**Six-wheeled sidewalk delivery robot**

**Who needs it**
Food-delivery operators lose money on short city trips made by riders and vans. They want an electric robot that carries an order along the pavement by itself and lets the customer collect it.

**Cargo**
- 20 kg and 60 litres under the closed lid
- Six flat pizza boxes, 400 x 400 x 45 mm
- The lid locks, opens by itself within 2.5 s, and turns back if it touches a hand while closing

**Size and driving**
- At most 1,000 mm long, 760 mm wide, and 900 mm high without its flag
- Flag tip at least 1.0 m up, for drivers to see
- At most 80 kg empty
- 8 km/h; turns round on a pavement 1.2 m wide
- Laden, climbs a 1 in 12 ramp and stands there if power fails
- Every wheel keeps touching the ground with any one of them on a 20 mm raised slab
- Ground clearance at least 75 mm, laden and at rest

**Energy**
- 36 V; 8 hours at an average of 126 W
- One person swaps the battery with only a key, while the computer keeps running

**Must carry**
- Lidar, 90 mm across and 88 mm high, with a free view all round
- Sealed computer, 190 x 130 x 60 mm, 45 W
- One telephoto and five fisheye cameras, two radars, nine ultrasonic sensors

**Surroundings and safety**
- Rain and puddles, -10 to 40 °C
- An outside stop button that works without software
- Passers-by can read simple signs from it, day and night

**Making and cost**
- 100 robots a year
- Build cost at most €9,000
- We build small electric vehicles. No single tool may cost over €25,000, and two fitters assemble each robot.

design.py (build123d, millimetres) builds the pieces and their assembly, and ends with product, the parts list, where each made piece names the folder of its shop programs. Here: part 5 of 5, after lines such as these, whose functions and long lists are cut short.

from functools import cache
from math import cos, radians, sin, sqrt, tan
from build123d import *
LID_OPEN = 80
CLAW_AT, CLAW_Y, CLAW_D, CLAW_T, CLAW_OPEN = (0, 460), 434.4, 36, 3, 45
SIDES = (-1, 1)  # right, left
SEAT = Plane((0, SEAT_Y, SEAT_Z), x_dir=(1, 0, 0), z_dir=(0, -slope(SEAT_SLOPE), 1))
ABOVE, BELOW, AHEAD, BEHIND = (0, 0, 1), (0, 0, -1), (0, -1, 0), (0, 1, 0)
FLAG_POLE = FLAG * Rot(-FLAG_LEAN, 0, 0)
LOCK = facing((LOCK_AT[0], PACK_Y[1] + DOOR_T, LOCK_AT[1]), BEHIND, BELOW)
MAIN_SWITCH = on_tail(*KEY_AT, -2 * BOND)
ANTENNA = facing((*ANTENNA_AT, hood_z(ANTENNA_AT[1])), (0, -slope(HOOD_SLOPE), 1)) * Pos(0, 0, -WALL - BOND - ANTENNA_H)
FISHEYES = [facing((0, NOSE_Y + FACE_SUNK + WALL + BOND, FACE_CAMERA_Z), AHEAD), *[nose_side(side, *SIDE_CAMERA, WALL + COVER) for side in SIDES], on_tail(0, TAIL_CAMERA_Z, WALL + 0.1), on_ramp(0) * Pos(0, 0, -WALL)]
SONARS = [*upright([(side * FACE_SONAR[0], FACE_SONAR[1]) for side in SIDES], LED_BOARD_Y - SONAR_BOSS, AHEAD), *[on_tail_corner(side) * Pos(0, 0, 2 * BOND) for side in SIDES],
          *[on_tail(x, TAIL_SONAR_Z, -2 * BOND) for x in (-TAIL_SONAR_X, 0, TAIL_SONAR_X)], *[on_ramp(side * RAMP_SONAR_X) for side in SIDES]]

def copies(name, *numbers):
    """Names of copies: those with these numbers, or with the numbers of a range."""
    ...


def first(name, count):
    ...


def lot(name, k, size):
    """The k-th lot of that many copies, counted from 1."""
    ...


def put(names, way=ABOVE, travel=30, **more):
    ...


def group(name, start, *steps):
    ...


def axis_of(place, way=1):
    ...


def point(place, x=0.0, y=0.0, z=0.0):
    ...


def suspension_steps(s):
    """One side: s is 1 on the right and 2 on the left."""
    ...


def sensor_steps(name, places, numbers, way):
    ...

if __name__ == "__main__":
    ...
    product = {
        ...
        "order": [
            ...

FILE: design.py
            group("mast", "Mast-1", put(copies("Clinch nut M5", range(11, 15)), BEHIND), {"put": ["Lid motor-1", "Lid motor shaft-1"], "path": [[5.3, 0, 0], [0, 0, 70]]},
                  put(first("Lid motor screw", 4), (-1, 0, 0)), put("Hinge bush-1", (1, 0, 0))),
            put("@mast", AHEAD), put(first("Mast screw", 4), AHEAD),
            group("scanner", [f"Lidar {n}-1" for n in ("base", "rotor", "window", "cap")], put("Lidar seal-1", BELOW)),
            group("lidar", "Lidar bracket-1", put("@scanner"), put(first("Lidar screw", 4), BELOW), put("Telephoto camera-1", AHEAD), put(first("Camera screw", 2), BEHIND)),
            put("@lidar", AHEAD), put(first("Bracket screw", 4), AHEAD),
            put(["Latch servo-1", "Latch servo output-1"], BEHIND, 40), put(first("Servo screw", 4), BEHIND), put(first("Claw screw", 2), BEHIND),
            group("claw", "Latch bridge-1", put("Claw pin-1", BEHIND), put("Claw-1", AHEAD)), put("@claw", BEHIND, 40), {"put": first("Bridge screw", 2), "path": [[0, -55, 0], [0, 0, 130]]},
            group("nose", "Nose-1", put("Right LED grid-1", BEHIND, 60), put("Left LED grid-1", BEHIND, 60), put("Diffuser-1", AHEAD), put("Face window-1", AHEAD), put("Camera bezel-1", AHEAD),
                  put(["Right LED board-1", "Left LED board-1"], BEHIND), put(first("LED screw", 8), BEHIND),
                  *[put([f"{name} side window-1", f"{name} grille-1", f"Radar-{s}"], (-side, 0, 0), 50) for s, (side, name) in enumerate(zip(SIDES, ("Right", "Left")), 1)],
                  *sensor_steps("Fisheye camera", FISHEYES, (1, 2, 3), -1), *sensor_steps("Sonar", SONARS, (1, 2), 1), put(first("Nose block", 2) + first("Panel block", 2), BEHIND),
                  put("Antenna-1", axis_of(ANTENNA, -1)), put("Right pinch strip-1", (0.8, 0, -0.6), 12), put("Left pinch strip-1", (-0.8, 0, -0.6), 12)),
            put("@nose", AHEAD, 300), put(first("Panel screw", 2), BELOW, 60), put(copies("Panel screw", 3, 4), BEHIND),
            group("flag", ["Flag core-1", "Flag foot-1"], put("Flag rod-1", axis_of(FLAG_POLE), 70), put("Flag lamp-1", axis_of(FLAG_POLE)), put("Flag blade-1", axis_of(FLAG_POLE), 130)),
            group("flag clamp", "Flag clamp-1", put(first("Flag insert", 2), (1, 0, 0))),
            group("side 1", "Right side panel-1", put(lot("Panel block", 2, 2) + lot("Rim block", 1, 2), (1, 0, 0)), *sensor_steps("Sonar", SONARS, [3], 1), put("Flag base-1", (-1, 0, 0)),
                  put("@flag", (-1, 0, 0)), put("@flag clamp", (-1, 0, 0)), put(first("Flag washer", 2), (1, 0, 0)), put(first("Flag screw", 2), (1, 0, 0))),
            group("side 2", "Left side panel-1", put(lot("Panel block", 3, 2) + lot("Rim block", 2, 2), (-1, 0, 0)), *sensor_steps("Sonar", SONARS, [4], 1)),
            put("@side 1", (-1, 0, 0), 60), put("@side 2", (1, 0, 0), 60), put(first("Skirt spacer", 4), BELOW, 40), put(first("Skirt screw", 4), BELOW, 60), put(first("Rim screw", 4)),
            group("tail", "Rear panel-1", put(["Rear stay-1", "Stop cup-1", *copies("Rim block", 5, 6)], AHEAD), *sensor_steps("Fisheye camera", FISHEYES, [4], -1), *sensor_steps("Sonar", SONARS, (5, 6, 7), 1),
                  put(["Stop button-1", "Stop head-1"], BEHIND, 65), put("Stop nut-1", AHEAD), put("Stop contacts-1", AHEAD),
                  put(["Main switch-1", "Main switch lock-1"], axis_of(MAIN_SWITCH)), put("Main switch nut-1", axis_of(MAIN_SWITCH, -1)), put("Main switch contacts-1", axis_of(MAIN_SWITCH, -1))),
            put("@tail", BEHIND, 100), put(copies("Rim screw", 5, 6)), {"put": ["Panel screw-5"], "path": [[0, -55, 0], [0, 0, 260]]},
            group("belly", "Belly-1", *sensor_steps("Fisheye camera", FISHEYES, [5], -1), *sensor_steps("Sonar", SONARS, (8, 9), 1)),
            put("@belly", BELOW, 120), put(first("Belly screw", 6), BELOW),
            *suspension_steps(1), *suspension_steps(2),
            put("Tub-1", ABOVE, 280), put(first("Tub washer", 4)), put(first("Tub screw", 4)), put("Lid seal-1"), put(first("Foam tape", 2)), put(first("Light strip", 2)), put(first("LED tape", 2)),
            group("turret", "Turret cowl-1", put("Lidar hood-1", ABOVE, 120)),
            put("@turret", ABOVE, 260), put("Cowl screw-1", (-1, 0, 0)), put("Cowl screw-2", (1, 0, 0)),
            group("liner", "Lid liner-1", put(["Striker-1", "Lid magnet-1"], BELOW), put("Striker doubler-1"), put(first("Striker rivet", 2))),
            group("lid", "Lid skin-1", put(first("Lid arm", 2), BELOW, 100), put("Lid core-1", BELOW, 90), put("@liner", BELOW, 90), put("Right ear-1", (-1, 0, 0), 45), put("Left ear-1", (1, 0, 0), 45), put(first("Ear screw", 4), axis_of(SEAT.location, -1))),
            put("@lid", ABOVE, 150),  # the servo holds the claw open meanwhile
            *[step for s, (side, hub) in enumerate(zip(SIDES, ("Drive hub-1", "Hinge pin-1")), 1) for step in (put(hub, (side, 0, 0), 70), put(lot("Hub screw", s, 3), (side, 0, 0), 35), put(f"Ear cap-{s}", (side, 0, 0)))],
            group("battery", "Battery pack-1", put("Battery door-1", BEHIND), put(first("Door screw", 4), BEHIND), put("Lock barrel-1", BEHIND), put("Barrel nut-1", AHEAD)),
            put("@battery", BEHIND, 240),
            {"put": ["Lock plug-1"], "turn": {"at": list(point(LOCK)), "axis": [0, 1, 0], "angle": 90}, "path": [[0, -22, 0], [0, 0, 74], [0, 55, 0], [0, 0, -130]]},
        ],
        "show": [
            {"move": {"roll": 500, "lidar scan": 720}, "seconds": 1.5, "steady": True},
            {"move": {"right front spring": 14}, "seconds": 0.4},
            {"move": {"right front spring": 0, "right bogie": -7, "right rear spring": 9.5}, "seconds": 0.4},
            {"move": {"right bogie": 0, "right rear spring": 0}, "seconds": 0.4},
            {"light": True, "seconds": 0.3},
            {"move": {"latch": CLAW_OPEN}, "seconds": 0.3},
            {"move": {"lid": LID_OPEN}, "seconds": 2},
            {"move": {"lid": 0}, "seconds": 1.5},
            {"move": {"latch": 0}, "seconds": 0.3},
        ],
        "spec": {"grams": 70000, "volts": 36, "watts": 126, "run_hours": 8},
    }
